# Hand signal lantern for railway staff

**Who and why**
- Guards and shunters signal to drivers at night. They need one battery hand lantern that shows white, red or green, and one hand must stay free.

**Use**
- The forefinger of the carrying hand selects the colour, by feel, with no more than 8 N.
- Behind the finger control, the other three fingers need a space 55 mm long and 30 mm deep.
- The lit face is at least 30 mm across in every colour, and each colour can be told at 200 m on a clear night.
- One set of ordinary dry cells gives 4 hours of light in total.
- Cells and bulb are changed in the field without tools.
- It works in rain while carried upright. It need not survive immersion.
- It can hang from a webbing strap 1.5 mm thick, and it shows an owner's number.

**Size and strength**
- Fits a locker space 290 mm high, 160 mm front to back and 130 mm wide.
- No more than 1.0 kg with cells.
- The handle and everything below it that carries the lantern bear a 100 N pull.
- Each control bears a 30 N shove against its stops.

**Must fit**
- The depots' stock bulb: E10 screw cap, 2.5 V, 0.3 A, glass 11 mm across.

**Volume, cost and maker**
- 2,000 a year.
- Works cost aim: £75.
- The maker is a sheet-metal works. All tooling for this product must stay within £6,000, recovered on the first year's output. Assembly is bench work with hand tools.

# The design

## What the brief fixes

There is one stock bulb, three colours and one finger. The bulb takes 0.3 A, so 4 hours need 1.2 Ah. The tooling limit is £3 a lantern in the first year. The hard loads are 100 N up through the handle and 30 N sideways on a finger control that stands well above its pivot.

## Three colours from one bulb

| Option | At the brief's limits | Result |
|---|---|---|
| Three bulbs behind one lens | Bulbs are 11 mm wide. With a focal length near 30 mm the outer beams point about 20° off | Rejected |
| Three-sided drum round the bulb | 120° per colour is 54 mm of finger travel at 25.7 mm radius, or gearing of about 4:1 | Rejected: more parts and cost |
| Straight slide with three windows | At 23 mm pitch it reaches 58 mm from the middle, in a case of 50.5 mm inner radius | Does not fit |
| Curved frame swinging on a central post | 28° per colour, driven directly by the finger | Chosen |

The frame has three flat facets at 46.5 mm radius: red, open and green. A 22 mm glass just fills a 28° facet, which is 22.1 mm wide at the glass's inner face. The finger moves 25.7 × 0.49 rad = 12.6 mm per colour. The glasses pass 2.9 mm in front of the bulb.

## Getting a full face of light

Flat front glass would let the light spread, so I buy a 58 mm bull's-eye lens with 18 mm back focus. A spherical reflector of 14 mm radius, centred on the filament, returns the rearward light. Each window is 18 mm wide and its front lies 11.15 mm from the filament, so it passes a cone of 39° each side. That cone leaves the lens about 35 mm across. A 36 mm hole in the lens seat keeps back light from the neighbouring windows.

## Cells, and how to reach them

| Cells | Consequence |
|---|---|
| Two AA | Doubtful for 4 hours at 0.3 A if zinc-carbon |
| Two D | About 100 g heavier, and within 2 mm of the wall |
| Two C | Fit upright behind the lamp: chosen |

A side door would cut the body and need its own hinge and seal. Instead, lamp, cells and switch are all mounted on the base. Four turns of a thumbscrew draw its point out of the base's wall while the screw stays in its boss. The body then turns 8° off a bayonet pin and lifts away. The lid is held in the same way.

The metal case carries current from the bulb's cap to the switch, so only two cables are needed. The switch lever's stud rises through the floor and lifts a sprung strip by 1 mm. The contact lies 8 mm above the floor, clear of water. When off, the gap is about 3 mm.

## Thin shells without press dies

Drawing dies for base, lid and hood, with the body's tooling, would have to share £6,000. Spinning needs only mandrels, and a rolled tube needs none. Brass spins, solders and plates well. At 0.5 mm the body weighs about 170 g; at 0.8 mm it would gain about 100 g, which is the whole mass margin before lid and base are counted. Beads and curled rims stiffen the thin sheet instead.

A plain edge of 0.5 mm sheet can cut the hand that lifts the body off to change cells. The body's foot is therefore hemmed outward, 1.3 mm thick over the fold. The hem is 2 mm high, because the bayonet slot begins 2.25 mm above the foot. The slot's mouth cuts through the hem and is filed smooth before plating.

## A handle that does not fold

A 16 × 1 mm strap has a second moment of area of 16 × 1³/12 = 1.3 mm⁴. Two 3.5 mm wires along its edges add 14.7 mm⁴ and give the hand round edges. Without them the bending stress would be about 3.4 times as high. A trough under the strap fills the palm.

## A colour the finger can feel

A bronze leaf presses a V nose into one of three notches. Its root must be bent 5° further than the model shows yet, which lifts the free nose 1.9 mm; at 1.65 N/mm that is about 3 N seated. Climbing 1.2 mm out of the notch raises it to about 5 N. With greased 38° flanks at 20 mm radius, the finger needs 5 × tan 46° × 20/25.7 = 4 N, plus pivot friction.

The lever's crank passes through a slot in the lid's slope, whose ends stop it 1.5° beyond the outer notches. A 30 N push acts 33.8 mm above the crank: 1,014 N·mm, or about 380 MPa in 3 mm wire. Soft steel would bend, so the lever is hardened. The post is held at the crown and by a bridge below.

## Pieces

| Piece | Material | Process and what it asks |
|---|---|---|
| Base, lid, hood | Brass, 0.5 mm | Spun and curled; one thickness, rounded corners; base and lid then slotted |
| Body, neck | Brass, 0.5 mm | Cut flat, rolled, brazed; shallow swaged beads; body's foot hemmed outward and the mouth of its slot filed smooth |
| Handle strap and edge wires | Brass | Bent on formers; arcs and straights |
| Grip, clip, number plate, retaining ring, crown plate | Brass sheet | Cut flat; formed where needed |
| Bridge, ears, arm, frame, bracket, cell stay, switch lever | Brass, 0.5 to 2 mm | Cut flat, bent; holes clear of bends |
| Hub, bosses, thumbscrews, locating pins, stud | Free-cutting brass | Turned |
| Post | Stainless steel | Turned, tail riveted over |
| Lever, finger tab | C45 steel | Bent, welded, then hardened and tempered together |
| Detent leaf, switch strip | Phosphor bronze, 0.4 mm | Cut flat and formed |
| Reflector | Brass | Spun, polished, plated |
| Deck under the strip | Phenolic laminate | Sawn, drilled, tapped |
| Gaskets | Sponge rubber | Cut on a steel-rule die |

Lens, filter glasses, bulb, lamp holder, cell holder, cells and fasteners are bought. Shells and handle are nickel plated after soldering.

## Order of assembly

1. Solder the base's pin and plate the base. Rivet on lamp bracket and cell stay; add deck, strip, switch, reflector, lamp holder, cell holder and cables, then bulb and cells.
2. Solder neck, hood, pins, boss and clip to the body, rivet the clip too, and plate. Fit number plate, lens, gaskets and retaining ring.
3. Rivet post and ears into the bare lid, while tools can reach. Solder on the handle, and plate.
4. Pass the lever's hook through the lid's slot, and push the hub up the post and onto it with epoxy. Screw on the arm with its filters, then the bridge with its detent.
5. Fit body to base and lid to body, turn each home and tighten the thumbscrews.

## Check against the brief

| Target | Verdict |
|---|---|
| Colour by forefinger, 8 N or less | About 5 N estimated when greased, to be tested; dry it may pass 8 N, and the leaf must then be bent less |
| Finger space 55 × 30 mm | Met: still 34 mm deep at the shallow rear end, 55 mm behind the tab when swung to its stop |
| Lit face 30 mm | Met: about 35 mm by ray geometry, same window for each colour |
| Told at 200 m | To be tested |
| 4 hours of light | To be tested with the chosen make of cell |
| Cells and bulb without tools | Met: one thumbscrew, a turn and a lift |
| Rain | To be tested; the lid's slot is open, so water can enter and must drain through the floor; if it wets lamp or contacts, the slot needs a shield |
| Strap 1.5 mm, owner's number | Met: the clip stands 2 mm off the body; number plate at the rear |
| 290 × 160 × 130 mm | Met: 255 × 140 × 118 mm |
| 1.0 kg | To be weighed: about 0.9 kg calculated with 48 g zinc-carbon cells; two alkaline cells add about 40 g, solder and plating a little more |
| 100 N pull | To be tested: 110 to 180 MPa estimated in the handle, against about 250. One thumbscrew alone would bear on the wall at 100/(3 × 0.5) = 67 MPa |
| 30 N on controls | Open: at the tab's top edge the push gives 30 × 44/2.65 = 498 MPa in the wire, and C45 as usually tempered yields at about 490, so a harder temper must be specified. To be tested: the stops are edges of 0.5 mm sheet |
| Stock E10 bulb | Met if it is no longer than the 24 mm drawn: E10 holder, 2.9 mm free before the glass; measure a stock bulb |
| 2,000 a year, £6,000 tooling, £75 | Not costed; spinning, flat cutting, direct drive and two cables serve these aims. Parts, labour and tooling must be priced before release, with a lens mould if no stock lens fits |

Two more faults stay open. Only the sponge's pressure keeps the retaining ring from turning; it needs a dimple that catches on a hood pin. The switch's lock nut has a short thread to grip: 4.5 mm, all taken up by the 0.5 mm floor and 4 mm nut. The screw needs about 1 mm more.

design.py (build123d, millimetres) builds the pieces and their assembly, and ends with product, the parts list, where each made piece names the folder of its shop programs. Its other words: bodies: what moves as one, the first standing still; joins: how the copies of a body hold; joints: a tree, each at 0 in the pose drawn; holds_by: the pair that keeps a setting, or hand, or load; stops: copies that meet at the end of a range; cables: drawn only; order: each copy with the way it comes from, and how far; show: about six seconds of the product at work; set: formed after fitting; comes_out: pulls right out; bends: pressed aside as the other moves; yearly: how many are made in a year; spec: the ratings, loads, sizes and flows of such a product. Part 1 of 2:

FILE: design.py
"""Railway hand signal lantern: a finger lever swings red or green glass between a bulb and a bull's-eye lens."""
from math import asin, cos, radians, sin, tan

from build123d import *


# A sheet's section is the corners (x, y, radius) of one of its faces; on a spun piece, of the face that lies on the mandrel.
LEAF, T, LIGHT, PLATE, STOUT, HEAVY = 0.4, 0.5, 0.8, 1, 1.2, 1.5  # sheet for springs, shells, and fittings from light to heavy
SLIP, GAP, PLAY = 0.3, 0.2, 0.1  # fit of the shells; play of rivets and in laser-cut holes; solder gap in drilled holes
GLASS, SPONGE, SQUEEZE, GASKET_D = 2, 2, 0.65, 60
RIVET, BIG_RIVET, M3, M3_HOLE, WASHER = 2, 3, 3, 3.4, 0.8
THREAD, PITCH, RELIEF_D, RELIEF_L, LEAD_IN, EDGE = 4, 0.7, 3, 1.5, 0.5, 0.3  # M4 on the thumbscrews

# Body: a rolled tube with swaged beads
BODY_R, BODY_FOOT, BODY_TOP = 51, 21, 150
BORE_R, SEAM = BODY_R - T, 90
HEM_W, HEM_H, HEM_R = 1.3, 2, 0.6  # the foot is folded outward, and the fold ends below the bayonet slot
BEADS = [(135.8, 1.7, 2.7, 1), (106, 3.6, 2.6, 4.5), (45, 3.6, 2.6, 4.5)]  # height, half width, peak, radius
BODY = [(BORE_R, BODY_TOP),
        *[corner for z, half, peak, r in BEADS for corner in ((BORE_R, z + half, 1), (BORE_R + peak, z, r), (BORE_R, z - half, 1))],
        (BORE_R, BODY_FOOT, HEM_R), (BORE_R + HEM_W, BODY_FOOT, HEM_R), (BORE_R + HEM_W, BODY_FOOT + HEM_H)]
CLIP = [(BODY_R, 96), (BODY_R, 88, 4), (53, 83, 3), (53, 53, 4), (54, 48)]
PLATE_Z, PLATE_H = 121.5, 14
CLIP_W, CLIP_CORNER, PLATE_ANGLE, PLATE_RIVETS = 18, 3, 30, (-10, 10)
CLIP_RIVETS, CLIP_RIVET_Z, SUNK_D = (-5, 5), 92, 3.5  # countersunk flush in the clip's foot

# Closures: a pin in a bayonet slot, and a thumbscrew opposite whose point enters the inner wall
LID_LOCK_Z, BASE_SCREW_Z, BASE_PIN_Z = 144, 29, 25
PIN_D, PIN_L, BOSS_D, BOSS_L = 3, 5, 7.5, 5.5
KNOB_D, KNOB_L, KNURLS, KNURL_DEPTH, COLLAR_D, COLLAR_L = 11.5, 3, 36, 0.25, 8, 1.7
PIN_HEAD_D, PIN_HEAD_L, BOSS_SPIGOT_D, DOG_D, DOG_L, DOG_HOLE, TWIST = 4.5, 1.5, 6, 3, 2, 3.5, 8
COLLAR_GAP = 0.8  # the cone behind the point seats in the inner wall's hole, and clamps it, before the collar reaches the boss
SHANK_L = COLLAR_GAP + BOSS_L + T + SLIP + LEAD_IN / 2
TWIST_Y, BASE_SLOT_Z = BODY_R * sin(radians(TWIST)), BASE_PIN_Z + 0.25
BAYONETS = [(1, 5, [(TWIST_Y, BODY_TOP + 3), (TWIST_Y, LID_LOCK_Z), (0, LID_LOCK_Z)]),  # side, width, the pin's way in (y, z)
            (-1, 4, [(0, BODY_FOOT - 3), (0, BASE_SLOT_Z), (-TWIST_Y, BASE_SLOT_Z)])]

# Lid
CROWN_Z, CROWN_R, SLOT_R, SKIRT_R, LID_RIM_Z = 187.5, 20.3, (22, 26), BODY_R + SLIP, 136.95
DOME_X, DOME_Z, DOME_R = 24.5, 149, 24.5  # centre and outer radius of the dome's arc
RIVET_SLOPE, BRIDGE_TURN = 55, 67.5
DOUBLER_D = 24  # the plate that stiffens the crown round the post


def dome(slope, lift=0, half=0):
    """A point lift off the dome where it slopes so many degrees; with half, the corner of the tangents that far to each side."""
    r = (DOME_R + lift) / cos(radians(half))
    return DOME_X + r * sin(radians(slope)), DOME_Z + r * cos(radians(slope))


LID = [(0, CROWN_Z), (CROWN_R, CROWN_Z, 2), (*dome(19, -T, 7), 1.6), (*dome(51, -T, 25), DOME_R - T), (*dome(81, -T, 5), 1.6),
       (SKIRT_R, 151.8, 1.2), (SKIRT_R, LID_RIM_Z, 1.4), (54.3, LID_RIM_Z, 1.4), (54.3, 139.8, 1.4), (52.2, 139.8)]

# Base
FLOOR_Z, FLOOR_R, SPIGOT_Z, SPIGOT_R = 44, 45, 36.5, BORE_R - SLIP - T  # the spigot's cone centres the body before the filters reach the bulb
SHOULDER_Z = 20.35
BASE = [(0, FLOOR_Z - T), (FLOOR_R, FLOOR_Z - T, 1.5), (SPIGOT_R, SPIGOT_Z, 2), (SPIGOT_R, SHOULDER_Z, 1.1), (52.6, SHOULDER_Z, 1.4), (52.6, 18, 2),
        (51.9, 16.8, 2), (54.6, 0, 1.8), (58.8, 0, 1.5), (58.8, 3.1, 1.5), (55.8, 3.1, 1.2), (55.8, 1.6)]

# Lens; the hood's heights run forward from the glass seat
LENS_Z, NECK_R, NECK_X, HOOD_R, HOOD_PIN_TURN = 83, 32, -56.05, 36, 54
NECK_BEAD_R, NECK_BEAD_PATH_R, NECK_BEAD_AT = 1.3, NECK_R - 0.7, 53.8  # its radius, and how far its centre lies from the axes of lens and body
SEAT_X, RING_BORE, HOOD_STEP, HOOD_SPIGOT_R = -52.5, 50, 4.2, NECK_R - 2 * T - SLIP / 2
APERTURE_D = 36  # the hole in the seat passes the light of one window and stops that of its neighbours
LENS_D, LENS_H, BACK_FOCUS, INDEX = 58, 18.5, 18, 1.52  # bull's-eye: flange, thickness, flat back to filament, glass
HOOD = [(APERTURE_D / 2, 0), (HOOD_SPIGOT_R, 0, 1), (HOOD_SPIGOT_R, HOOD_STEP, 1.2), (HOOD_R, HOOD_STEP, 1.2), (HOOD_R, 8, 6), (39, 15, 5),
        (46.3, 20, 2), (48.7, 20, 1.4), (48.7, 17.1, 1.4), (46.4, 17.1)]
RING_Z, RING_D, RING_TWIST, RING_NOTCH = GLASS + 2 * (SPONGE - SQUEEZE), 70.5, 20, (7, 4)
HOOD_PIN_Z, HOOD_PIN_L = RING_Z + LIGHT + RIVET / 2, 4

STRAP_W, EDGE_WIRE_D = 16, 3.5
FOOT = [dome(76, PLATE, 6), (*dome(55, PLATE, 15), DOME_R + PLATE), (*dome(18, PLATE, 22), 6)]
LOOP = [(-58.5, 219, 38), (-43.5, 257, 24), (64.5, 235, 26), (66, 196.5, 25)]
HANDLE = [(-x, *rest) for x, *rest in FOOT] + LOOP + FOOT[::-1]
GRIP_Z, GRIP_SLOPE = 232.8, 15.5
TROUGH = [(-STRAP_W / 2, 30), (-STRAP_W / 2, 0, 7.5), (STRAP_W / 2, 0, 7.5), (STRAP_W / 2, 30)]

# Colour lever: wire, hub and filter carrier turn as one about the post, SWING from one colour to the next
SWING, WIRE_D, WIRE_Z, WIRE_BEND, CRANK_R, POST_HEAD_D, POST_HEAD_H = 28, 3, 183.5, 3.5, 29.5, 5, 1.2
STOP = SWING + 1.5  # the detent seats before the wire meets the end of the slot
TAB_Z, TAB_X, TAB_D, BOW_X, TAB_BAND = 217.3, -25.7, 20.5, -38.5, 12
TAB_W, TAB_EAR_W, TAB_RELIEF = 18, 7, (3, 9, 6)
HOOK_R, HOOK_L = 6.5, 9.5  # the wire lies in a groove of the hub and hooks down into it, so that it can't twist
LEVER = [(-HOOK_R, WIRE_Z - HOOK_L), (-HOOK_R, WIRE_Z, WIRE_BEND), (-CRANK_R, WIRE_Z, WIRE_BEND), (-CRANK_R, TAB_Z + TAB_BAND / 2)]
FORK = [(0, TAB_W / 2), (BOW_X, TAB_W / 2, 3), (BOW_X, -TAB_W / 2, 3), (0, -TAB_W / 2)]
TAB_EARS = [(TAB_X, TAB_BAND / 2), (BOW_X, TAB_BAND / 2, 2.5), (BOW_X, -TAB_BAND / 2, 2.5), (TAB_X, -TAB_BAND / 2)]

# Bridge: screwed under two ears in the dome, it holds the post's foot and catches the hub
EAR_Z, EAR_X, EAR_W, EAR_LIFT, BRIDGE_W, BRIDGE_SCREW_R = 168, 25, 10, -1.5 * T, 14, 30
BRIDGE_Z, EAR_BEND = EAR_Z - HEAVY, dome(52, EAR_LIFT, 10)
EAR = [(EAR_X, EAR_Z), (EAR_BEND[0] - (EAR_Z - EAR_BEND[1]) / tan(radians(42)), EAR_Z, 2 * HEAVY), (*EAR_BEND, DOME_R + EAR_LIFT), dome(68, EAR_LIFT, 6)]
POST_D, POST_TIP_D, POST_L, BORE, END_PLAY = 4.9, 3, 24.5, 5, 0.5  # post and detent are greased
ARM_Z, HUB_D, HUB_END_D, LAND_L, HUB_TAP, HUB_DRILL, ARM_SCREWS = 171.5, 20, 7.5, 1, 7.5, 9.5, [(0, -7), (0, 7)]
HUB_L, SPIGOT_L, GROOVE_Z = CROWN_Z - T - LAND_L - ARM_Z, ARM_Z - BRIDGE_Z - END_PLAY, WIRE_Z - WIRE_BEND - ARM_Z
HOOK_DEPTH = HUB_L - GROOVE_Z + HOOK_L - WIRE_BEND

# Carrier: an arm from the hub, and a frame of three windows, green, open and red
ARM_T, ARM_W, FRAME_R, FRAME_H, TONGUE_W, TONGUE_H, FRAME_RIVETS = 2, 9, 46.5, 28.5, 20, 31, (20, 27)
ARM = [(0, ARM_Z), (-26, ARM_Z, 2 * ARM_T), (-FRAME_R, ARM_Z + 26 - FRAME_R, 2 * ARM_T), (-FRAME_R, LENS_Z + 16)]
WINDOW_W, WINDOW_H, FILTER_W, FILTER_H, BEDDING, CHANNEL_W, LIP = 18, 23, 22, 30, 0.25, 14, 3
FACETS = [(-FRAME_R / cos(radians(SWING / 2)) * cos(radians(k * SWING / 2)), FRAME_R / cos(radians(SWING / 2)) * sin(radians(k * SWING / 2)), *r)
          for k, *r in ((-3,), (-1, T), (1, T), (3,))]
CHANNEL_Y, CHANNEL_Z = FILTER_H / 2 + BEDDING, -GLASS - 2 * BEDDING
CHANNEL = [(FRAME_H / 2, 0), (CHANNEL_Y, 0, T), (CHANNEL_Y, CHANNEL_Z, T), (CHANNEL_Y - LIP, CHANNEL_Z)]

# Detent: a leaf on the bridge presses its V nose up into one of three notches in the arm's quadrant
DETENT_R, DETENT_W, DETENT_L, DETENT_FOOT, DETENT_PITCH, FLANK = 20, 10, 22, 26.5, 6, radians(38)
QUADRANT_R, QUADRANT_HALF, NOTCH_W = 26, SWING + 16, 4
APEX_Z = ARM_Z - ARM_T + NOTCH_W / 2 * tan(FLANK) - LEAF / cos(FLANK)
DETENT = [(DETENT_FOOT, BRIDGE_Z), (DETENT_L, BRIDGE_Z, 5), (4, APEX_Z - 4 * tan(FLANK), 1 + LEAF), (0, APEX_Z, 1), (-3.5, APEX_Z - 3.5 * tan(FLANK))]
DETENT_RIVETS = [(DETENT_FOOT, side * DETENT_PITCH / 2 - DETENT_R) for side in (-1, 1)]

# Lamp: the filament stands at the focus of the lens and at the centre of a spherical reflector
CAP_D, CAP_PITCH, CAP_L, CAP_THREAD, TIP_L, BULB_D, BULB_L = 9.5, 1.81, 12, 8, 2, 11, 18.5  # E10 cap; BULB_L from contact to filament
SOCKET_D, SOCKET_DEPTH, SOCKET_BACK, TAG = 10.2, 9, 2.5, (3, 0.4, 5)  # E10 holder: the bulb tightens on its centre contact
MIRROR_R, FILAMENT = 14, 12
LAMP_X = SEAT_X - SPONGE + SQUEEZE + BACK_FOCUS + FILAMENT


def bowl(slope, half=0):
    """A point of the reflector where it slopes so many degrees; with half, the corner of the tangents that far to each side."""
    r = MIRROR_R / cos(radians(half))
    return r * sin(radians(slope)), FILAMENT - r * cos(radians(slope))


REFLECTOR = [((SOCKET_D + PLAY) / 2, 0), (bowl(40)[0] - bowl(40)[1] / tan(radians(40)), 0, 1.5), (*bowl(60, 20), MIRROR_R), bowl(83, 3)]
BRACKET_W, BRACKET_RIVETS = 16, [(-29, 0), (-38, 0)]
BRACKET = [(-43, FLOOR_Z + PLATE), (LAMP_X + T, FLOOR_Z + PLATE, 1), (LAMP_X + T, LENS_Z)]

# Battery: two cells in series, in an insulating holder that is screwed to a stay
CELL_D, CELL_L, NUB_D, NUB_L = 26.2, 50, 7, 1.5  # IEC R14, size C, at its largest
HOLDER_L, HOLDER_W, HOLDER_H, HOLDER_WALL, HOLDER_LIP, HOLDER_SCREWS, SPRING_D, SPRING_L = 62, 57, 23, 2, 19, (16, 46), 10, 7
CELL_X, CELL_Y = HOLDER_WALL + (CELL_D + GAP) / 2, 13.75
STAY_X, STAY_W, STAY_RIVETS = 6, 30, [(16, -8), (16, 8), (33, 0)]
HOLDER_X, HOLDER_Z = STAY_X + STOUT, FLOOR_Z + STOUT + 2
STAY = [(39, FLOOR_Z), (STAY_X, FLOOR_Z, 2 * STOUT), (STAY_X, HOLDER_Z + HOLDER_SCREWS[1] + 6)]

# Switch: the lever is earthed at its pivot; its stud stands up through the floor and, when on, lifts the strip's nose inside the case
SWITCH_THROW, SWITCH_W, SWITCH_Z, SWITCH_R, THUMB_CORNER = 24, 7, 11.5, 66, 3
THUMB = [(-8.5, SWITCH_Z - 3.2), (-5.3, SWITCH_Z, 3), (5.3, SWITCH_Z, 3), (8.5, SWITCH_Z - 3.2)]
SKIRT_SLOT_Z, SKIRT_SLOT_H, SKIRT_SLOT_Y = 10, 5, (1.5, -22.8)
BLADE_Z, PIVOT_D, PIVOT_L, SWITCH_ROOT_W, SWITCH_ROOT_L = FLOOR_Z - T - WASHER, 4, 3, 12, 22
STUD_R, STUD_TURN, STUD_D, STUD_HEAD_D, STUD_HOLE = 19, 90 - SWITCH_THROW / 2, 4, 5.5, 13
BLADE_R, BLADE_HALF = 27, 33  # the blade covers the stud's hole from below in both positions
DECK_X, DECK_W, DECK_H, DECK_PITCH, DECK_SCREW, DECK_TAP, DECK_DRILL = -27.5, 15, 10, 7.5, 2.5, 6.5, 8  # holds the live strip above the wet floor
DECK_Z, STRIP_W, NOSE_DIP, NOSE_LIFT, NOSE_SLOPE = FLOOR_Z + DECK_H, 7.5, 2.6, 1, radians(35)
NOSE_X, NOSE_Y = -STUD_R * cos(radians(STUD_TURN)), -STUD_R * sin(radians(STUD_TURN))
NOSE_Z, STUD_L = DECK_Z - NOSE_DIP - 1.5 * (1 / cos(NOSE_SLOPE) - 1), DECK_Z - NOSE_DIP + NOSE_LIFT - BLADE_Z + HEAVY
SWITCH_ARM = [(0, BLADE_Z), (14, BLADE_Z, 2 * HEAVY), (14, SWITCH_Z, HEAVY), (SWITCH_R, SWITCH_Z)]
SWITCH_STRIP = [(DECK_X - 10, DECK_Z), (NOSE_X - (DECK_Z - NOSE_Z) / tan(NOSE_SLOPE), DECK_Z, 1),
                (NOSE_X, NOSE_Z, 1.5), (NOSE_X + 3, NOSE_Z + 3 * tan(NOSE_SLOPE))]

UP, DOWN = (Align.CENTER, Align.CENTER, Align.MIN), (Align.CENTER, Align.CENTER, Align.MAX)


def up(z):
    return Pos(0, 0, z)


def radial(angle, r, z):
    """A place on a wall, its z pointing outward and its y up."""
    return Rot(0, 0, angle) * Plane.YZ.offset(r).location * Pos(0, z)


# Places
FLIP, BRIDGE, SWITCH = Rot(180, 0, 0), Rot(0, 0, BRIDGE_TURN), Rot(0, 0, 180 + SWITCH_THROW)
LENS, LAMP = radial(180, -SEAT_X, LENS_Z), radial(180, -LAMP_X, LENS_Z)
GRIP, HOLDER, DECK = up(GRIP_Z) * Rot(0, GRIP_SLOPE, 0), Pos(HOLDER_X, 0, HOLDER_Z), Pos(DECK_X, NOSE_Y, FLOOR_Z)
LOCKS = [radial(180, SKIRT_R + T, LID_LOCK_Z), radial(0, BODY_R, BASE_SCREW_Z)]
PINS = [radial(0, SKIRT_R + T, LID_LOCK_Z), radial(180 + TWIST, SPIGOT_R + T, BASE_PIN_Z)]
EARS, EAR_TAP = [Rot(0, 0, BRIDGE_TURN + a) for a in (180, 0)], Pos(BRIDGE_SCREW_R, 0, EAR_Z)
ON_DOME = Pos(dome(RIVET_SLOPE)[0], 0, dome(RIVET_SLOPE)[1]) * Rot(0, RIVET_SLOPE, 0)
RED, WHITE, GREEN = (radial(180 + a, FRAME_R, LENS_Z) for a in (SWING, 0, -SWING))
FRAME_HOLES, CLIP_HOLES = [WHITE * Pos(0, y) for y in FRAME_RIVETS], [radial(a, BODY_R + STOUT, CLIP_RIVET_Z) for a in CLIP_RIVETS]
HOOK, HUB_TAPS = Pos(-HOOK_R, 0, HUB_L), [Pos(*p) * FLIP for p in ARM_SCREWS]
HOLDER_HOLES, STUD = [radial(0, HOLDER_WALL, z) for z in HOLDER_SCREWS], Rot(0, 0, STUD_TURN) * Pos(STUD_R, 0, BLADE_Z - HEAVY)
CELLS = [Pos(CELL_X, CELL_Y, HOLDER_WALL + SPRING_L), Pos(CELL_X, -CELL_Y, HOLDER_L - HOLDER_WALL - SPRING_L) * FLIP]
DECK_TOP, DECK_FOOT = [Pos(side * DECK_PITCH / 2, 0, DECK_H) for side in (-1, 1)], [Pos(0, side * DECK_PITCH / 2) * FLIP for side in (-1, 1)]

# Holes in the shells: place and diameter
BODY_HOLES = [(radial(180, BODY_R + 2, LENS_Z), 2 * NECK_R + SLIP), (radial(180, BODY_R, LID_LOCK_Z), DOG_HOLE), (LOCKS[1], BOSS_SPIGOT_D + PLAY),
              *[(radial(a, BODY_R, PLATE_Z), RIVET + GAP) for a in PLATE_RIVETS], *[(place, RIVET + GAP) for place in CLIP_HOLES]]
LID_HOLES = [(LOCKS[0], BOSS_SPIGOT_D + PLAY), (PINS[0], PIN_D + PLAY), (up(CROWN_Z + T), POST_TIP_D + PLAY), *[(ear * ON_DOME, BIG_RIVET + GAP) for ear in EARS]]
BASE_HOLES = [(radial(0, SPIGOT_R + T, BASE_SCREW_Z), DOG_HOLE), (PINS[1], PIN_D + PLAY), (up(FLOOR_Z), M3 + PLAY), (Pos(0, -STUD_R, FLOOR_Z), STUD_HOLE),
              *[(DECK * place * FLIP, DECK_SCREW + GAP) for place in DECK_FOOT], *[(Pos(*p, FLOOR_Z), BIG_RIVET + GAP) for p in BRACKET_RIVETS + STAY_RIVETS]]
HOOD_HOLES = [(radial(HOOD_PIN_TURN + 90 * k, HOOD_R + T, HOOD_PIN_Z), RIVET + PLAY) for k in range(4)]


def beside(path, gap):
    """The corners of the line that runs gap to the left of a section."""
    points = [Vector(p[:2]) for p in path]
    left = [(b - a).normalized().rotate(Axis.Z, 90) for a, b in zip(points, points[1:])]
    moved = []
    for point, corner, a, b in zip(points, path, left[:1] + left, left + left[-1:]):
        q = point + (a + b) * gap / (1 + a.dot(b))
        moved.append((q.X, q.Y, corner[2] - gap * (1 if a.cross(b).Z > 0 else -1) if corner[2:] else 0))
    return moved


def centre_line(path):
    """Straights through the corners of a section, and a tangent arc in each corner that has a radius."""
    points = [Vector(p[:2]) for p in path]
    here = points[0]
    with BuildLine() as line:
        for before, point, after, corner in zip(points, points[1:], points[2:], path[1:]):
            a, b = (point - before).normalized(), (after - point).normalized()
            lead = corner[2] * tan(radians(a.get_angle(b)) / 2) if corner[2:] else 0
            Line(here, point - a * lead)
            here = point + b * lead
            if lead:
                TangentArc(point - a * lead, here, tangent=a)
        Line(here, points[-1])
    return line.wire()


def outline(corners):
    """The face inside these corners, of which the first is sharp."""
    face = Face(centre_line(corners + corners[:1]))
    return face if face.normal_at().Z > 0 else -face


def strip(path, thickness):
    """The section of a sheet that lies to the left of path, or to the right if thickness is negative."""
    return outline(beside(path, 0) + beside(path, thickness)[::-1])


def sector(inner, outer, start, end):
    with BuildSketch() as sketch:
        with BuildLine():
            a, b = (CenterArc((0, 0), r, start, end - start) for r in (outer, inner))
            Line(a @ 0, b @ 0)
            Line(a @ 1, b @ 1)
        make_face()
    return sketch.sketch


def round_head(d, h):
    with BuildPart() as head:
        with BuildSketch(Plane.XZ):
            with BuildLine():
                TangentArc((0, h), (d / 2, 0), tangent=(1, 0))
                Polyline((d / 2, 0), (0, 0), (0, h))
            make_face()
        revolve(axis=Axis.Z)
    return head.part


def spun(path, thickness, holes=()):
    with BuildPart() as shell:
        with BuildSketch(Plane.XZ):
            add(strip(path, thickness))
        revolve(axis=Axis.Z)
        for place, d in holes:
            with Locations(place):
                Hole(d / 2, 1.5 + d / 4)
    return shell.part


def wire(path, d):
    line = Plane.XZ * centre_line(path)
    with BuildPart() as rod:
        with BuildSketch(Plane(line @ 0, z_dir=line % 0)):
            Circle(d / 2)
        sweep(path=line)
    return rod.part


def make_body(section=BODY):
    with BuildPart() as body:
        add(spun(section, T, BODY_HOLES))
        for side, width, way in BAYONETS:
            with BuildSketch(Plane.YZ.offset(side * BODY_R)):
                for a, b in zip(way, way[1:]):
                    SlotCenterPoint((Vector(a) + Vector(b)) / 2, b, width)
            extrude(amount=3, both=True, mode=Mode.SUBTRACT)
    return body.part


def make_lid():
    with BuildPart() as lid:
        add(spun(LID, T, LID_HOLES))
        with BuildSketch(Plane.XY.offset(CROWN_Z + T)):  # the ends of this slot stop the lever
            add(sector(*SLOT_R, 180 - STOP, 180 + STOP))
            offset(amount=WIRE_D / 2)
        extrude(amount=12, both=True, mode=Mode.SUBTRACT)
    return lid.part

def make_base():
    with BuildPart() as base:
        add(spun(BASE, T, BASE_HOLES))
        with BuildSketch(Plane.YZ):  # the ends of this slot stop the switch
            SlotCenterPoint((sum(SKIRT_SLOT_Y) / 2, SKIRT_SLOT_Z), (SKIRT_SLOT_Y[0], SKIRT_SLOT_Z), SKIRT_SLOT_H)
        extrude(amount=-SWITCH_R, mode=Mode.SUBTRACT)
    return base.part


def make_hood():
    return spun(HOOD, -T, HOOD_HOLES)


def saddle(r, body_r):
    """The wall of a tube on the lens axis, from the neck's mouth to where it meets an upright cylinder."""
    with BuildPart() as plug:
        Cylinder(r, NECK_R, align=DOWN)
        with Locations(up(NECK_X)):
            Cylinder(body_r, 3 * NECK_R, rotation=(0, 90, 0), mode=Mode.SUBTRACT)
    return plug.faces().filter_by(GeomType.CYLINDER).sort_by(lambda face: face.radius)[0]

def make_neck(beaded=True):
    with BuildPart() as neck:  # the brazed seam lies underneath
        thicken(saddle(NECK_R - T, BORE_R - T), T)
        if beaded:  # a small bead runs round its root
            path = saddle(NECK_BEAD_PATH_R, NECK_BEAD_AT).edges().filter_by(GeomType.BSPLINE)[0]
            for r, mode in ((NECK_BEAD_R, Mode.ADD), (NECK_BEAD_R - T, Mode.SUBTRACT)):
                with BuildSketch(Plane(path @ 0, x_dir=(-1, 0, 0), z_dir=path % 0)):
                    Circle(r)
                sweep(path=path, is_frenet=True, mode=mode)
            Hole(NECK_R - T)
    return neck.part


def make_ring(outer, inner, thickness):
    with BuildPart() as ring:
        Cylinder(outer / 2, thickness, align=UP)
        Hole(inner / 2)
    return ring.part


def make_gasket():
    return make_ring(GASKET_D, RING_BORE, SPONGE)  # one sticks on each side of the front glass and centres it in the hood


def make_crown_plate():
    return make_ring(DOUBLER_D, POST_TIP_D + GAP, T)


def make_retaining_ring():
    with BuildPart() as ring:
        with BuildSketch():
            Circle(RING_D / 2)
            Circle(RING_BORE / 2, mode=Mode.SUBTRACT)
            with PolarLocations(RING_D / 2, len(HOOD_HOLES), HOOD_PIN_TURN + RING_TWIST):  # notches pass the hood pins and take a key
                SlotOverall(*RING_NOTCH, mode=Mode.SUBTRACT)
        extrude(amount=LIGHT)
    return ring.part


def make_boss():
    with BuildPart() as boss:
        Cylinder(BOSS_D / 2, BOSS_L, align=UP)
        chamfer(boss.edges().sort_by(Axis.Z)[-1], EDGE)
        Cylinder(BOSS_SPIGOT_D / 2, T, align=DOWN)
        Hole(THREAD / 2)
    return boss.part


def make_thumbscrew():
    tip = -SHANK_L - DOG_L
    with BuildPart() as screw:
        with Locations(up(COLLAR_L)):
            Cylinder(KNOB_D / 2, KNOB_L, align=UP)
        chamfer(screw.edges().sort_by(Axis.Z)[-1], 2 * EDGE)
        with BuildSketch(Plane.XY.offset(COLLAR_L)):  # straight knurl
            with PolarLocations(KNOB_D / 2, KNURLS):
                RegularPolygon(KNURL_DEPTH, 4)
        extrude(amount=KNOB_L, mode=Mode.SUBTRACT)
        Cylinder(COLLAR_D / 2, COLLAR_L, align=UP)
        with BuildSketch(Plane.XZ):
            Polygon((0, 0), (0, tip), (DOG_D / 2 - EDGE, tip), (DOG_D / 2, tip + EDGE), (DOG_D / 2, -SHANK_L), (THREAD / 2, LEAD_IN - SHANK_L),
                    (THREAD / 2, -RELIEF_L), (RELIEF_D / 2, -RELIEF_L), (RELIEF_D / 2, 0), align=None)
        revolve(axis=Axis.Z)
    return screw.part


def headed_pin(d, length, head_d):
    with BuildPart() as pin:
        Cylinder(d / 2, length, align=UP)
        chamfer(pin.edges().sort_by(Axis.Z)[-1], EDGE)
        Cylinder(head_d / 2, PIN_HEAD_L, align=DOWN)
    return pin.part


def make_locating_pin():
    return headed_pin(PIN_D, PIN_L, PIN_HEAD_D)


def make_contact_stud():
    return headed_pin(STUD_D, STUD_L, STUD_HEAD_D)


def make_clip():
    top, tip = CLIP[0][1], CLIP[-1][1]
    with BuildPart() as clip:
        add(spun(CLIP, STOUT))  # curved to the body, so that the whole foot is soldered
        with BuildSketch(Plane.YZ):
            with Locations((0, (top + tip) / 2)):
                RectangleRounded(CLIP_W, top - tip - T, CLIP_CORNER)
        extrude(amount=2 * BODY_R, mode=Mode.INTERSECT)
        with Locations(*CLIP_HOLES):
            CounterSinkHole((RIVET + GAP) / 2, SUNK_D / 2, counter_sink_angle=90)
    return clip.part


def make_number_plate():
    with BuildPart() as plate:
        with BuildSketch():
            add(sector(BODY_R, BODY_R + PLATE, -PLATE_ANGLE / 2, PLATE_ANGLE / 2))
        extrude(amount=PLATE_H / 2, both=True)
        with Locations(*[radial(a, BODY_R, 0) for a in PLATE_RIVETS]):
            Hole((RIVET + GAP) / 2)
    return plate.part


def make_handle_strap():
    with BuildPart() as strap:
        with BuildSketch(Plane.XZ):
            add(strip(HANDLE, -PLATE))
        extrude(amount=STRAP_W / 2, both=True)
    return strap.part


def make_handle_edge():
    return wire(HANDLE, EDGE_WIRE_D)


def make_grip():
    with BuildPart() as grip:
        with BuildSketch(GRIP * Plane.YZ.location):
            add(strip(TROUGH, T))
        extrude(amount=2 * BODY_R, both=True)
        with BuildSketch(Plane.XZ):  # trimmed to the inside of the strap, with room for the solder
            add(outline(beside([HANDLE[2][:2], *LOOP, HANDLE[-3][:2]], -PLATE - 0.03)))
        extrude(amount=STRAP_W, both=True, mode=Mode.INTERSECT)
    return grip.part


def make_lever():
    return wire(LEVER, WIRE_D)


def make_finger_tab():
    with BuildPart() as tab:
        with BuildSketch():
            add(strip(FORK, PLATE))
        extrude(amount=TAB_D, both=True)
        with BuildSketch(Plane.XZ):  # two round cheeks on a band
            with Locations((TAB_X, 0)):
                Circle(TAB_D / 2)
                Rectangle(TAB_D, TAB_BAND, align=(Align.MAX, Align.CENTER))
        extrude(amount=TAB_W, both=True, mode=Mode.INTERSECT)
        with Locations((BOW_X, 0, TAB_BAND / 2), (BOW_X, 0, -TAB_BAND / 2)):
            Box(*TAB_RELIEF, mode=Mode.SUBTRACT)
        with BuildSketch(Plane.XZ):  # two ears take the wire
            add(strip(TAB_EARS, PLATE))
        extrude(amount=TAB_EAR_W / 2, both=True)
        with Locations((-CRANK_R, 0)):
            Hole((WIRE_D + GAP) / 2)
    return tab.part


def make_post(tail=0):
    """With a tail, as it is before riveting."""
    with BuildPart() as post:
        Cylinder(POST_D / 2, POST_L, align=DOWN)
        chamfer(post.edges().sort_by(Axis.Z)[0], EDGE)
        Cylinder(POST_TIP_D / 2, 2 * T + tail, align=UP)
        if not tail:
            add(up(2 * T) * round_head(POST_HEAD_D, POST_HEAD_H))
    return post.part


def make_hub():
    with BuildPart() as hub:
        Cylinder(HUB_D / 2, HUB_L, align=UP)
        with Locations(up(-SPIGOT_L)):  # spigot for the arm below, thrust land above
            Cylinder(HUB_END_D / 2, SPIGOT_L + HUB_L + LAND_L, align=UP)
        Hole(BORE / 2)
        with Locations(HOOK):
            Hole((WIRE_D + PLAY) / 2, HOOK_DEPTH)
            Box(HUB_D, WIRE_D + PLAY, HUB_L - GROOVE_Z, align=(Align.MAX, Align.CENTER, Align.MAX), mode=Mode.SUBTRACT)
        with Locations(*HUB_TAPS):
            CounterBoreHole(2.5 / 2, M3 / 2, HUB_TAP, HUB_DRILL)
    return hub.part


def make_ear(drilled=True):
    with BuildPart() as ear:
        with BuildSketch(Plane.XZ):
            add(strip(EAR, -HEAVY))
        extrude(amount=EAR_W / 2, both=True)
        for place, d in ((ON_DOME, BIG_RIVET + GAP), (EAR_TAP, M3)) * drilled:
            with Locations(place):
                Hole(d / 2, 2 * HEAVY)
    return ear.part


def make_bridge():
    with BuildPart() as bridge:
        with BuildSketch(Plane.XY.offset(BRIDGE_Z)):
            RectangleRounded(2 * BRIDGE_SCREW_R + EAR_W, BRIDGE_W, 3)
            SlotCenterPoint((DETENT_FOOT, DETENT_RIVETS[0][1] / 2), DETENT_RIVETS[0], 2 * (DETENT_FOOT - DETENT_L))  # lug for the detent
        extrude(amount=-HEAVY)
        for places, d in (([(0, 0)], POST_D + GAP), ([(side * BRIDGE_SCREW_R, 0) for side in (-1, 1)], M3 + GAP), (DETENT_RIVETS, RIVET + GAP)):
            with Locations(*[(*p, BRIDGE_Z) for p in places]):
                Hole(d / 2)
    return bridge.part


def make_detent_leaf():
    with BuildPart() as leaf:
        with BuildSketch(Plane.XZ.offset(DETENT_R)):
            add(strip(DETENT, -LEAF))
        extrude(amount=DETENT_W / 2, both=True)
        with BuildSketch(Plane.XY.offset(BRIDGE_Z)):
            SlotCenterPoint((DETENT_FOOT, -DETENT_R), DETENT_RIVETS[0], DETENT_PITCH + 1)
        extrude(amount=LEAF)
        with Locations(*[(*p, BRIDGE_Z) for p in DETENT_RIVETS]):
            Hole((RIVET + GAP) / 2)
    return leaf.part


def make_carrier_arm():
    with BuildPart() as arm:
        with BuildSketch(Plane.XZ):
            add(strip(ARM, ARM_T))
        extrude(amount=ARM_W / 2, both=True)
        with BuildSketch(Plane.XY.offset(ARM_Z)):  # the quadrant also balances part of the frame
            Circle(HUB_D / 2 + 1)
            add(sector(HUB_D / 2, QUADRANT_R, -QUADRANT_HALF, QUADRANT_HALF), rotation=BRIDGE_TURN - 90)
            with PolarLocations(QUADRANT_R, 3, BRIDGE_TURN - 90 - SWING, 3 * SWING):
                SlotCenterToCenter(2 * (QUADRANT_R - DETENT_R) + DETENT_W + 1, NOTCH_W, mode=Mode.SUBTRACT)
        extrude(amount=-ARM_T)
        with Locations(up(ARM_Z)):
            Hole((HUB_END_D + GAP) / 2)
            with Locations(*ARM_SCREWS):
                Hole((M3 + GAP) / 2)
        with Locations(*FRAME_HOLES):
            Hole((RIVET + GAP) / 2, 2 * ARM_T)
    return arm.part


def make_filter_frame():
    with BuildPart() as frame:
        with BuildSketch(Plane.XY.offset(LENS_Z)):
            add(strip(FACETS, T))
        extrude(amount=FRAME_H / 2, both=True)
        with BuildSketch(WHITE):  # tongue for the arm
            RectangleRounded(TONGUE_W, TONGUE_H, 3, align=(Align.CENTER, Align.MIN))
        extrude(amount=T)
        with BuildSketch(*[place * Rot(0, 0, a) * Plane.XZ.location for place in (RED, GREEN) for a in (90, -90)]):  # the glasses slide into channels
            add(strip(CHANNEL, T))
        extrude(amount=CHANNEL_W / 2, both=True)
        with BuildSketch(RED, WHITE, GREEN):
            RectangleRounded(WINDOW_W, WINDOW_H, 3)
        extrude(amount=T, mode=Mode.SUBTRACT)
        with Locations(*FRAME_HOLES):
            Hole((RIVET + GAP) / 2)
    return frame.part


def make_reflector():
    return spun(REFLECTOR, -T)


def make_lamp_bracket():
    with BuildPart() as bracket:
        with BuildSketch(Plane.XZ):
            add(strip(BRACKET, -PLATE))
        extrude(amount=BRACKET_W / 2, both=True)
        with Locations(LAMP * up(-T)):
            Cylinder(BRACKET_W / 2, PLATE, align=DOWN)
            Hole((SOCKET_D + GAP) / 2)
        with Locations(*[(*p, FLOOR_Z) for p in BRACKET_RIVETS]):
            Hole((BIG_RIVET + GAP) / 2)
    return bracket.part


def make_deck():
    with BuildPart() as deck:
        Box(DECK_W, DECK_W, DECK_H, align=UP)
        with Locations(*DECK_TOP, *DECK_FOOT):  # M2.5, blind: the strip's screws above, the floor's below
            CounterBoreHole(2.05 / 2, DECK_SCREW / 2, DECK_TAP, DECK_DRILL)
    return deck.part


def make_cell_stay():
    with BuildPart() as stay:
        with BuildSketch(Plane.XZ):
            add(strip(STAY, -STOUT))
        extrude(amount=STAY_W / 2, both=True)
        with Locations(*[Pos(*p, FLOOR_Z) for p in STAY_RIVETS]):
            Hole((BIG_RIVET + GAP) / 2)
        with Locations(*[HOLDER * place for place in HOLDER_HOLES]):
            Hole(M3_HOLE / 2)
    return stay.part


def make_switch_strip():
    with BuildPart() as leaf:
        with BuildSketch(Plane.XZ.offset(-NOSE_Y)):
            add(strip(SWITCH_STRIP, LEAF))
        extrude(amount=STRIP_W / 2, both=True)
        with Locations(*[DECK * place for place in DECK_TOP]):
            Hole((DECK_SCREW + GAP) / 2)
    return leaf.part


def make_switch_lever():
    with BuildPart() as lever:
        with BuildSketch(Plane.YZ.offset(SWITCH_R)):  # thumb piece with two round ears
            add(strip(THUMB, -HEAVY))
        extrude(amount=-SWITCH_W)
        corners = lever.edges().filter_by(lambda e: abs(e.length - HEAVY) < 0.01).group_by(Axis.Y)
        fillet(corners[0] + corners[-1], THUMB_CORNER)
        with BuildSketch(Plane.XZ):
            add(strip(SWITCH_ARM, -HEAVY))
        extrude(amount=SWITCH_W / 2, both=True)
        with BuildSketch(Plane.XZ):  # wider at the crank, which the thumb twists
            add(strip([*SWITCH_ARM[:-1], (SWITCH_ROOT_L, SWITCH_Z)], -HEAVY))
        extrude(amount=SWITCH_ROOT_W / 2, both=True)
        with BuildSketch(Plane.XY.offset(BLADE_Z)):  # hub and blade
            Circle(SWITCH_W)
            add(sector(PIVOT_D, BLADE_R, STUD_TURN - BLADE_HALF, STUD_TURN + BLADE_HALF))
        extrude(amount=-HEAVY)
        Hole((PIVOT_D + GAP) / 2)
        with Locations(STUD):
            Hole((STUD_D + GAP) / 2)
    return lever.part


# Bought parts
def make_lens():
    def face(angle):
        """Where the ray that leaves the filament at this angle must leave the glass to run straight ahead."""
        inside = asin(sin(angle) / INDEX)
        z = (BACK_FOCUS + (INDEX - 1) * LENS_H - BACK_FOCUS / cos(angle)) / (INDEX / cos(inside) - 1)
        return BACK_FOCUS * tan(angle) + z * tan(inside), z

    with BuildPart() as lens:
        with BuildSketch(Plane.XZ):
            with BuildLine():
                dome_line = Spline(*[face(radians(a)) for a in range(0, 49, 8)])
                Polyline(dome_line @ 1, (0, 0), dome_line @ 0)
            make_face()
        revolve(axis=Axis.Z)
        Cylinder(LENS_D / 2, GLASS, align=UP)
    return lens.part


def make_filter():
    with BuildPart() as glass:
        Box(FILTER_W, FILTER_H, GLASS, align=DOWN)
    return glass.part


def make_socket():
    with BuildPart() as socket:  # E10 shell on an insulator, centre contact at z = 0 with its tag behind
        add(make_ring(SOCKET_D, CAP_D, SOCKET_DEPTH))
        Cylinder(SOCKET_D / 2, SOCKET_BACK, align=DOWN)
        with Locations(up(-SOCKET_BACK)):
            Box(*TAG, align=DOWN)
    return socket.part

def make_cell_holder():
    with BuildPart() as holder:
        Box(HOLDER_H, HOLDER_W, HOLDER_L, align=(Align.MIN, Align.CENTER, Align.MIN))
        with Locations((HOLDER_LIP, 0, HOLDER_L / 2)):
            Box(HOLDER_H, HOLDER_W, HOLDER_L - 2 * HOLDER_WALL, align=(Align.MIN, Align.CENTER, Align.CENTER), mode=Mode.SUBTRACT)
        with Locations(*CELLS):
            with Locations(up(-SPRING_L)):
                Cylinder((CELL_D + GAP) / 2, HOLDER_L - 2 * HOLDER_WALL, align=UP, mode=Mode.SUBTRACT)
            Cylinder(SPRING_D / 2, SPRING_L, align=DOWN)
            with Locations(up(CELL_L)):
                Cylinder(NUB_D / 2, HOLDER_WALL, align=UP)
        with Locations(*[(CELL_X, side * CELL_Y, HOLDER_L) for side in (-1, 1)]):
            Box(*TAG, align=UP)
        with Locations(*HOLDER_HOLES):
            Hole(M3_HOLE / 2)
            Cylinder(M3_HOLE + T, HOLDER_H, align=UP, mode=Mode.SUBTRACT)
    return holder.part


def make_bulb():
    with BuildPart() as bulb:  # E10 cap, centre contact at z = 0
        Cone(1, 3, TIP_L, align=UP)
        with Locations(up(TIP_L)):
            Cylinder(CAP_D / 2, CAP_L, align=UP)
        with Locations(up(BULB_L)):
            Sphere(BULB_D / 2)
    return bulb.part


def make_cell():
    with BuildPart() as cell:
        Cylinder(CELL_D / 2, CELL_L - NUB_L, align=UP)
        Cylinder(NUB_D / 2, CELL_L, align=UP)
    return cell.part


def make_rivet(d, grip, closed=True):
    with BuildPart() as rivet:
        Cylinder(d / 2, grip, align=DOWN)
        add(round_head(1.75 * d, 0.6 * d))
        if closed:
            add(Pos(0, 0, -grip) * Rot(180, 0, 0) * round_head(1.75 * d, 0.6 * d))
    return rivet.part

def make_sunk_rivet():
    with BuildPart() as rivet:  # DIN 661, as set through clip and body
        Cone(RIVET / 2, SUNK_D / 2, (SUNK_D - RIVET) / 2, align=DOWN)
        Cylinder(RIVET / 2, STOUT + T, align=DOWN)
        add(up(-STOUT - T) * FLIP * round_head(1.75 * RIVET, 0.6 * RIVET))
    return rivet.part


def make_screw(length, d=M3, head_d=5.6, head_h=2.4):
    with BuildPart() as screw:  # pan head, without its cross recess
        Cylinder(head_d / 2, head_h, align=UP)
        fillet(screw.edges().filter_by(GeomType.CIRCLE).sort_by(Axis.Z)[-1], head_h / 2)
        Cylinder(d / 2, length, align=DOWN)
    return screw.part


def make_pivot_screw():
    with BuildPart() as screw:  # DIN 923 M3, the end of the shoulder at z = 0
        Cylinder(1.5, 4.5, align=UP)
        Cylinder(PIVOT_D / 2, PIVOT_L, align=DOWN)
        with Locations((0, 0, -PIVOT_L)):
            Cylinder(3.5, 1.8, align=DOWN)
        with Locations((0, 0, -PIVOT_L - 1.8)):
            Box(8, 0.8, 1.8, mode=Mode.SUBTRACT)
    return screw.part


def make_lock_nut():
    with BuildPart() as nut:  # M3 with a nylon ring
        with BuildSketch():
            RegularPolygon(2.75, 6, major_radius=False)
        extrude(amount=2.4)
        Cylinder(2.6, 4, align=UP)
        Hole(1.5)
    return nut.part


if __name__ == "__main__":
    boss, thumbscrew, pin, edge = make_boss(), make_thumbscrew(), make_locating_pin(), make_handle_edge()
    ear, glass, cell, nut, gasket = make_ear(), make_filter(), make_cell(), make_lock_nut(), make_gasket()
    bridge_screw, screw, deck_screw = make_screw(5), make_screw(8), make_screw(6, DECK_SCREW, 5, 2.1)
    hood_pin, small_rivet, sunk_rivet = make_rivet(RIVET, HOOD_PIN_L, closed=False), make_rivet(RIVET, T + PLATE), make_sunk_rivet()
    dome_rivet, bracket_rivet, stay_rivet = make_rivet(BIG_RIVET, 2.4), make_rivet(BIG_RIVET, T + PLATE), make_rivet(BIG_RIVET, T + STOUT)
    leaf_rivet, frame_rivet = make_rivet(RIVET, LEAF + HEAVY), make_rivet(RIVET, T + ARM_T)
    assembly = Compound(children=[
        make_base(),  # Base-1
        make_body(),  # Body-1
        make_lid(),  # Lid-1
        up(CROWN_Z - T) * make_crown_plate(),  # Crown plate-1
        Pos(NECK_X - SEAT_X, 0) * LENS * Rot(0, 0, -90) * make_neck(),  # Neck-1
        LENS * make_hood(),  # Hood-1
        *[LENS * place * hood_pin for place, _ in HOOD_HOLES],  # Hood pin
        *[LENS * up(z) * gasket for z in (0, RING_Z - SPONGE)],  # Gasket
        LENS * up(SPONGE - SQUEEZE) * make_lens(),  # Front glass-1
        LENS * up(RING_Z) * make_retaining_ring(),  # Retaining ring-1
        *[place * boss for place in LOCKS],  # Boss
        *[place * up(BOSS_L + COLLAR_GAP) * thumbscrew for place in LOCKS],  # Thumbscrew
        *[place * up(-T - PLAY / 2) * pin for place in PINS],  # Locating pin
        make_clip(),  # Clip-1
        *[place * sunk_rivet for place in CLIP_HOLES],  # Clip rivet
        up(PLATE_Z) * make_number_plate(),  # Number plate-1
        *[radial(a, BODY_R + PLATE, PLATE_Z) * small_rivet for a in PLATE_RIVETS],  # Rivet
        make_handle_strap(),  # Handle strap-1
        *[Pos(0, side * (STRAP_W + EDGE_WIRE_D) / 2) * edge for side in (-1, 1)],  # Handle edge
        make_grip(),  # Grip-1
        make_lever(),  # Lever-1
        up(TAB_Z) * make_finger_tab(),  # Finger tab-1
        up(ARM_Z) * make_hub(),  # Hub-1
        up(CROWN_Z - T) * make_post(),  # Post-1
        *[place * ear for place in EARS],  # Ear
        *[place * ON_DOME * dome_rivet for place in EARS],  # Dome rivet
        BRIDGE * make_bridge(),  # Bridge-1
        *[place * EAR_TAP * up(-2 * HEAVY) * FLIP * bridge_screw for place in EARS],  # Bridge screw
        BRIDGE * make_detent_leaf(),  # Detent leaf-1
        *[BRIDGE * Pos(*p, BRIDGE_Z + LEAF) * leaf_rivet for p in DETENT_RIVETS],  # Leaf rivet
        make_carrier_arm(),  # Carrier arm-1
        *[up(ARM_Z - ARM_T) * place * screw for place in HUB_TAPS],  # Arm screw
        make_filter_frame(),  # Filter frame-1
        *[place * up(T) * frame_rivet for place in FRAME_HOLES],  # Frame rivet
        RED * up(-BEDDING) * glass,  # Red glass-1
        GREEN * up(-BEDDING) * glass,  # Green glass-1
        make_lamp_bracket(),  # Lamp bracket-1
        *[Pos(*p, FLOOR_Z + PLATE) * bracket_rivet for p in BRACKET_RIVETS],  # Bracket rivet
        LAMP * make_reflector(),  # Reflector-1
        LAMP * up(FILAMENT - BULB_L) * make_socket(),  # Socket-1
        LAMP * up(FILAMENT - BULB_L) * make_bulb(),  # Bulb-1
        make_cell_stay(),  # Cell stay-1
        *[Pos(*p, FLOOR_Z + STOUT) * stay_rivet for p in STAY_RIVETS],  # Stay rivet
        HOLDER * make_cell_holder(),  # Cell holder-1
        *[HOLDER * place * screw for place in HOLDER_HOLES],  # Holder screw
        *[HOLDER * place * up(-HOLDER_WALL - STOUT) * FLIP * nut for place in HOLDER_HOLES],  # Lock nut
        *[HOLDER * place * cell for place in CELLS],  # Cell
        DECK * make_deck(),  # Deck-1
        *[DECK * place * up(T) * deck_screw for place in DECK_FOOT],  # Deck screw
        make_switch_strip(),  # Switch strip-1
        *[DECK * place * up(LEAF) * deck_screw for place in DECK_TOP],  # Strip screw
        SWITCH * make_switch_lever(),  # Switch lever-1
        SWITCH * STUD * make_contact_stud(),  # Contact stud-1
        up(BLADE_Z) * make_ring(9, 4.3, WASHER),  # Washer-1
        up(BLADE_Z - HEAVY - 0.6) * make_ring(9, 4.3, 0.5),  # Wave washer-1
        up(FLOOR_Z - T) * make_pivot_screw(),  # Pivot screw-1
        up(FLOOR_Z) * nut,  # Pivot nut-1
    ])


def made(name, material, finish, **more):
    return {name: {"folder": name.lower().replace(" ", "_"), "material": material, "finish": finish, **more}}


def m4(male, start, end):
    return {"male": male, "d": THREAD, "pitch": PITCH, "from": [0, 0, start], "to": [0, 0, end]}


def copies(name, *numbers):
    return [f"{name}-{n}" for n in numbers]


def put(*names, way=(0, 0, 1), travel=30, **more):
    return {"put": list(names), **more} if "path" in more else {"put": list(names), "from": list(way), "travel": travel, **more}


def outward(place):
    return list(Plane(place).z_dir)


def lead(colour, *through):
    return {"d": 1.5, "finish": f"{colour} plastic", "through": [["case", list(at), list(way)] for at, way in through]}


def about_z(angle):
    return {"at": [0, 0, 0], "axis": [0, 0, 1], "angle": angle}


SHEET, BAR, BRONZE, BROWN = "brass C260", "brass C360", "phosphor bronze", "#45282a paint"
BRASS, STAINLESS = ({"material": metal, "finish": metal} for metal in ("brass", "stainless steel"))
ABOVE, BELOW, FRONT, REAR = (0, 0, 1), (0, 0, -1), (-1, 0, 0), (1, 0, 0)
CARRIER = ["Lever-1", "Finger tab-1", "Hub-1", "Carrier arm-1", "Filter frame-1", "Red glass-1", "Green glass-1",
           *copies("Arm screw", 1, 2), *copies("Frame rivet", 1, 2)]
TAG_Z = HOLDER_Z + HOLDER_L + TAG[2]
product = {
    "name": "Railway hand signal lantern",
    "yearly": 2000,
    "pieces": {
        **made("Base", SHEET, "nickel"), **made("Body", SHEET, "nickel"), **made("Lid", SHEET, "nickel"),
        **made("Crown plate", SHEET, "nickel"), **made("Neck", SHEET, "nickel"), **made("Hood", SHEET, "nickel"), **made("Retaining ring", SHEET, "nickel"),
        **made("Boss", BAR, "nickel", threads=[m4(False, -T, BOSS_L)]), **made("Thumbscrew", BAR, "nickel", threads=[m4(True, -SHANK_L, -RELIEF_L)]),
        **made("Locating pin", BAR, "nickel"),
        **made("Clip", SHEET, "nickel"), **made("Number plate", SHEET, "nickel"),
        **made("Handle strap", SHEET, "nickel"), **made("Handle edge", SHEET, "nickel"), **made("Grip", SHEET, "nickel"),
        **made("Lever", "steel C45", BROWN), **made("Finger tab", "steel C45", BROWN),
        **made("Post", "stainless steel 304", "stainless steel", set=True),
        **made("Hub", BAR, "brass"), **made("Ear", SHEET, "nickel"), **made("Bridge", SHEET, "brass"),
        **made("Carrier arm", SHEET, "brass"), **made("Filter frame", SHEET, "brass"),
        **made("Gasket", "foam", "black rubber"),  # closed-cell EPDM sponge, self-adhesive on one face
        **made("Reflector", SHEET, "nickel"), **made("Lamp bracket", SHEET, "brass"),
        **made("Deck", "phenolic laminate", "brown plastic"), **made("Cell stay", SHEET, "brass"),
        **made("Switch lever", SHEET, "nickel"), **made("Contact stud", BAR, "nickel"),
        **made("Detent leaf", BRONZE, "bronze", flexible=True), **made("Switch strip", BRONZE, "nickel", flexible=True),
        "Front glass": {"bought": "pressed glass bull's-eye lens 58 x 18.5, back focus 18", "material": "glass", "finish": "clear", "grams": 42},
        "Red glass": {"bought": "red signal glass 22 x 30 x 2", "material": "glass", "finish": "#d01818 clear", "grams": 3.3},
        "Green glass": {"bought": "blue-green signal glass 22 x 30 x 2", "material": "glass", "finish": "#10a070 clear", "grams": 3.3},
        "Bulb": {"bought": "E10 torch bulb 2.5 V 0.3 A", "material": "glass", "finish": "clear", "grams": 2,
                 "threads": [{"male": True, "d": CAP_D, "pitch": CAP_PITCH, "from": [0, 0, TIP_L], "to": [0, 0, TIP_L + CAP_THREAD]}]},
        "Socket": {"bought": "E10 lamp holder 10.2 x 11.5, insulated centre contact with solder tag", **BRASS, "grams": 2,
                   "threads": [{"male": False, "d": CAP_D, "pitch": CAP_PITCH, "from": [0, 0, TIP_L], "to": [0, 0, SOCKET_DEPTH]}]},
        "Cell holder": {"bought": "battery holder 2 x C in series, plated springs and solder tags", "material": "PP", "finish": "black plastic", "grams": 16},
        "Cell": {"bought": "C cell R14 1.5 V, insulated jacket", "finish": "dark blue paint", "grams": 48},
        "Hood pin": {"bought": "round-head pin 2 x 4, brass", "material": "brass", "finish": "nickel", "grams": 0.2},
        "Pivot screw": {"bought": "DIN 923 shoulder screw M3 x 3", **STAINLESS, "grams": 1,
                        "threads": [{"male": True, "d": 3, "pitch": 0.5, "from": [0, 0, 0], "to": [0, 0, 4.5]}]},
        "Rivet": {"bought": "RIVET 2x1.5", "material": "brass", "finish": "nickel"}, "Dome rivet": {"bought": "RIVET 3x2.4", "material": "brass", "finish": "nickel"},
        "Clip rivet": {"bought": "countersunk rivet DIN 661 2 x 4, brass", "material": "brass", "finish": "nickel", "grams": 0.12, "set": True},
        "Leaf rivet": {"bought": "RIVET 2x1.9", **BRASS}, "Frame rivet": {"bought": "RIVET 2x2.5", **BRASS},
        "Bracket rivet": {"bought": "RIVET 3x1.5", **BRASS}, "Stay rivet": {"bought": "RIVET 3x1.7", **BRASS},
        "Arm screw": {"bought": "ISO7045 M3x8"}, "Bridge screw": {"bought": "ISO7045 M3x5"},  # with a locking patch to DIN 267-28
        "Holder screw": {"bought": "ISO7045 M3x8"}, "Lock nut": {"bought": "ISO10511 M3"}, "Pivot nut": {"bought": "ISO10511 M3"},
        "Deck screw": {"bought": "ISO7045 M2.5x6", **BRASS}, "Strip screw": {"bought": "ISO7045 M2.5x6", **BRASS}, "Washer": {"bought": "ISO7089 M4", **BRASS},
        "Wave washer": {"bought": "DIN137 M4", **STAINLESS},
    },
    "bodies": {"case": ["Base-1"], "carrier": CARRIER, "switch": ["Switch lever-1", "Contact stud-1"],
               "lid screw": ["Thumbscrew-1"], "base screw": ["Thumbscrew-2"]},
    "joins": [  # all solder is soft tin-silver
        ["Neck-1", "Body-1", "solder"], ["Hood-1", "Neck-1", "solder"], *[[p, "Hood-1", "solder"] for p in copies("Hood pin", 1, 2, 3, 4)],
        ["Boss-1", "Lid-1", "solder"], ["Boss-2", "Body-1", "solder"], ["Clip-1", "Body-1", "solder"],
        ["Locating pin-1", "Lid-1", "solder"], ["Locating pin-2", "Base-1", "solder"],
        *[[p, "Handle strap-1", "solder"] for p in ("Handle edge-1", "Handle edge-2", "Grip-1", "Lid-1")],
        ["Handle edge-1", "Lid-1", "solder"], ["Handle edge-2", "Lid-1", "solder"],
        ["Post-1", "Lid-1", "stake"], *[[p, "Lid-1", "solder"] for p in ("Crown plate-1", "Ear-1", "Ear-2")], ["Contact stud-1", "Switch lever-1", "solder"],
        ["Finger tab-1", "Lever-1", "weld"],  # TIG, at both ears, before they are hardened as one
        ["Lever-1", "Hub-1", "glue"],  # epoxy takes up the play; hook and groove carry the load
        ["Red glass-1", "Filter frame-1", "glue"], ["Green glass-1", "Filter frame-1", "glue"],  # bedded in their channels with silicone
        ["Socket-1", "Lamp bracket-1", "solder"], ["Socket-1", "Reflector-1", "solder"],
        ["Gasket-1", "Front glass-1", "glue"], ["Gasket-2", "Front glass-1", "glue"], ["Cell-1", "Cell holder-1", "snap"], ["Cell-2", "Cell holder-1", "snap"],
    ],
    "joints": [
        {"name": "colour", "type": "hinge", "on": "case", "moves": "carrier", "at": [0, 0, WIRE_Z], "axis": [0, 0, 1], "range": [-STOP, STOP],
         "holds_by": ["Detent leaf-1", "Carrier arm-1"]},
        {"name": "switch", "type": "hinge", "on": "case", "moves": "switch", "at": [0, 0, BLADE_Z], "axis": [0, 0, -1], "range": [0, SWITCH_THROW],
         "holds_by": ["Wave washer-1", "Switch lever-1"]},
        *[{"name": name, "type": "screw", "on": "case", "moves": name, "at": list(place.position), "axis": outward(place), "pitch": PITCH,
           "range": [0, 13 * 360], "comes_out": True} for name, place in zip(("lid screw", "base screw"), LOCKS)],
    ],
    "stops": [*[{"joint": "colour", "at": a, "between": ["Lever-1", "Lid-1"]} for a in (-STOP, STOP)],
              *[{"joint": "switch", "at": a, "between": ["Switch lever-1", "Base-1"]} for a in (0, SWITCH_THROW)]],
    "bends": [["Detent leaf-1", "Carrier arm-1"], ["Switch strip-1", "Contact stud-1"]],
    "cables": [  # soldered: plus to the bulb's centre contact, minus to the strip's tail; the case joins the bulb's cap to the switch lever
        lead("red", ((HOLDER_X + CELL_X, CELL_Y, TAG_Z), ABOVE), ((0, CELL_Y / 2, TAG_Z), BELOW),
             ((LAMP_X - FILAMENT + BULB_L + SOCKET_BACK + TAG[2], 0, LENS_Z), FRONT)),
        lead("black", ((HOLDER_X + CELL_X, -CELL_Y, TAG_Z), ABOVE), ((0, NOSE_Y, TAG_Z), BELOW), ((DECK_X, NOSE_Y, DECK_Z + 8), FRONT),
             ((SWITCH_STRIP[0][0] + 1, NOSE_Y, DECK_Z + LEAF), BELOW))],
    "order": [
        put("Base-1"), put("Locating pin-2", way=outward(radial(TWIST, 0, 0)), travel=10),
        put("Lamp bracket-1", "Cell stay-1"), put(*copies("Bracket rivet", 1, 2), *copies("Stay rivet", 1, 2, 3)),
        put("Deck-1"), put(*copies("Deck screw", 1, 2), way=BELOW, travel=50), put("Switch strip-1"), put(*copies("Strip screw", 1, 2)),
        put("Switch lever-1", turn=about_z(-SWITCH_THROW / 2), path=[[0, 0, 0.5], [16 * v for v in outward(radial(SWITCH_THROW / 2, 0, 0))], [0, 0, -50]]),
        put("Washer-1", path=[[14, 0, 0], [0, 0, -50]]), put("Wave washer-1", way=BELOW, travel=50),
        put("Pivot screw-1", way=BELOW, travel=50), put("Pivot nut-1"), put("Contact stud-1", way=BELOW, travel=60),
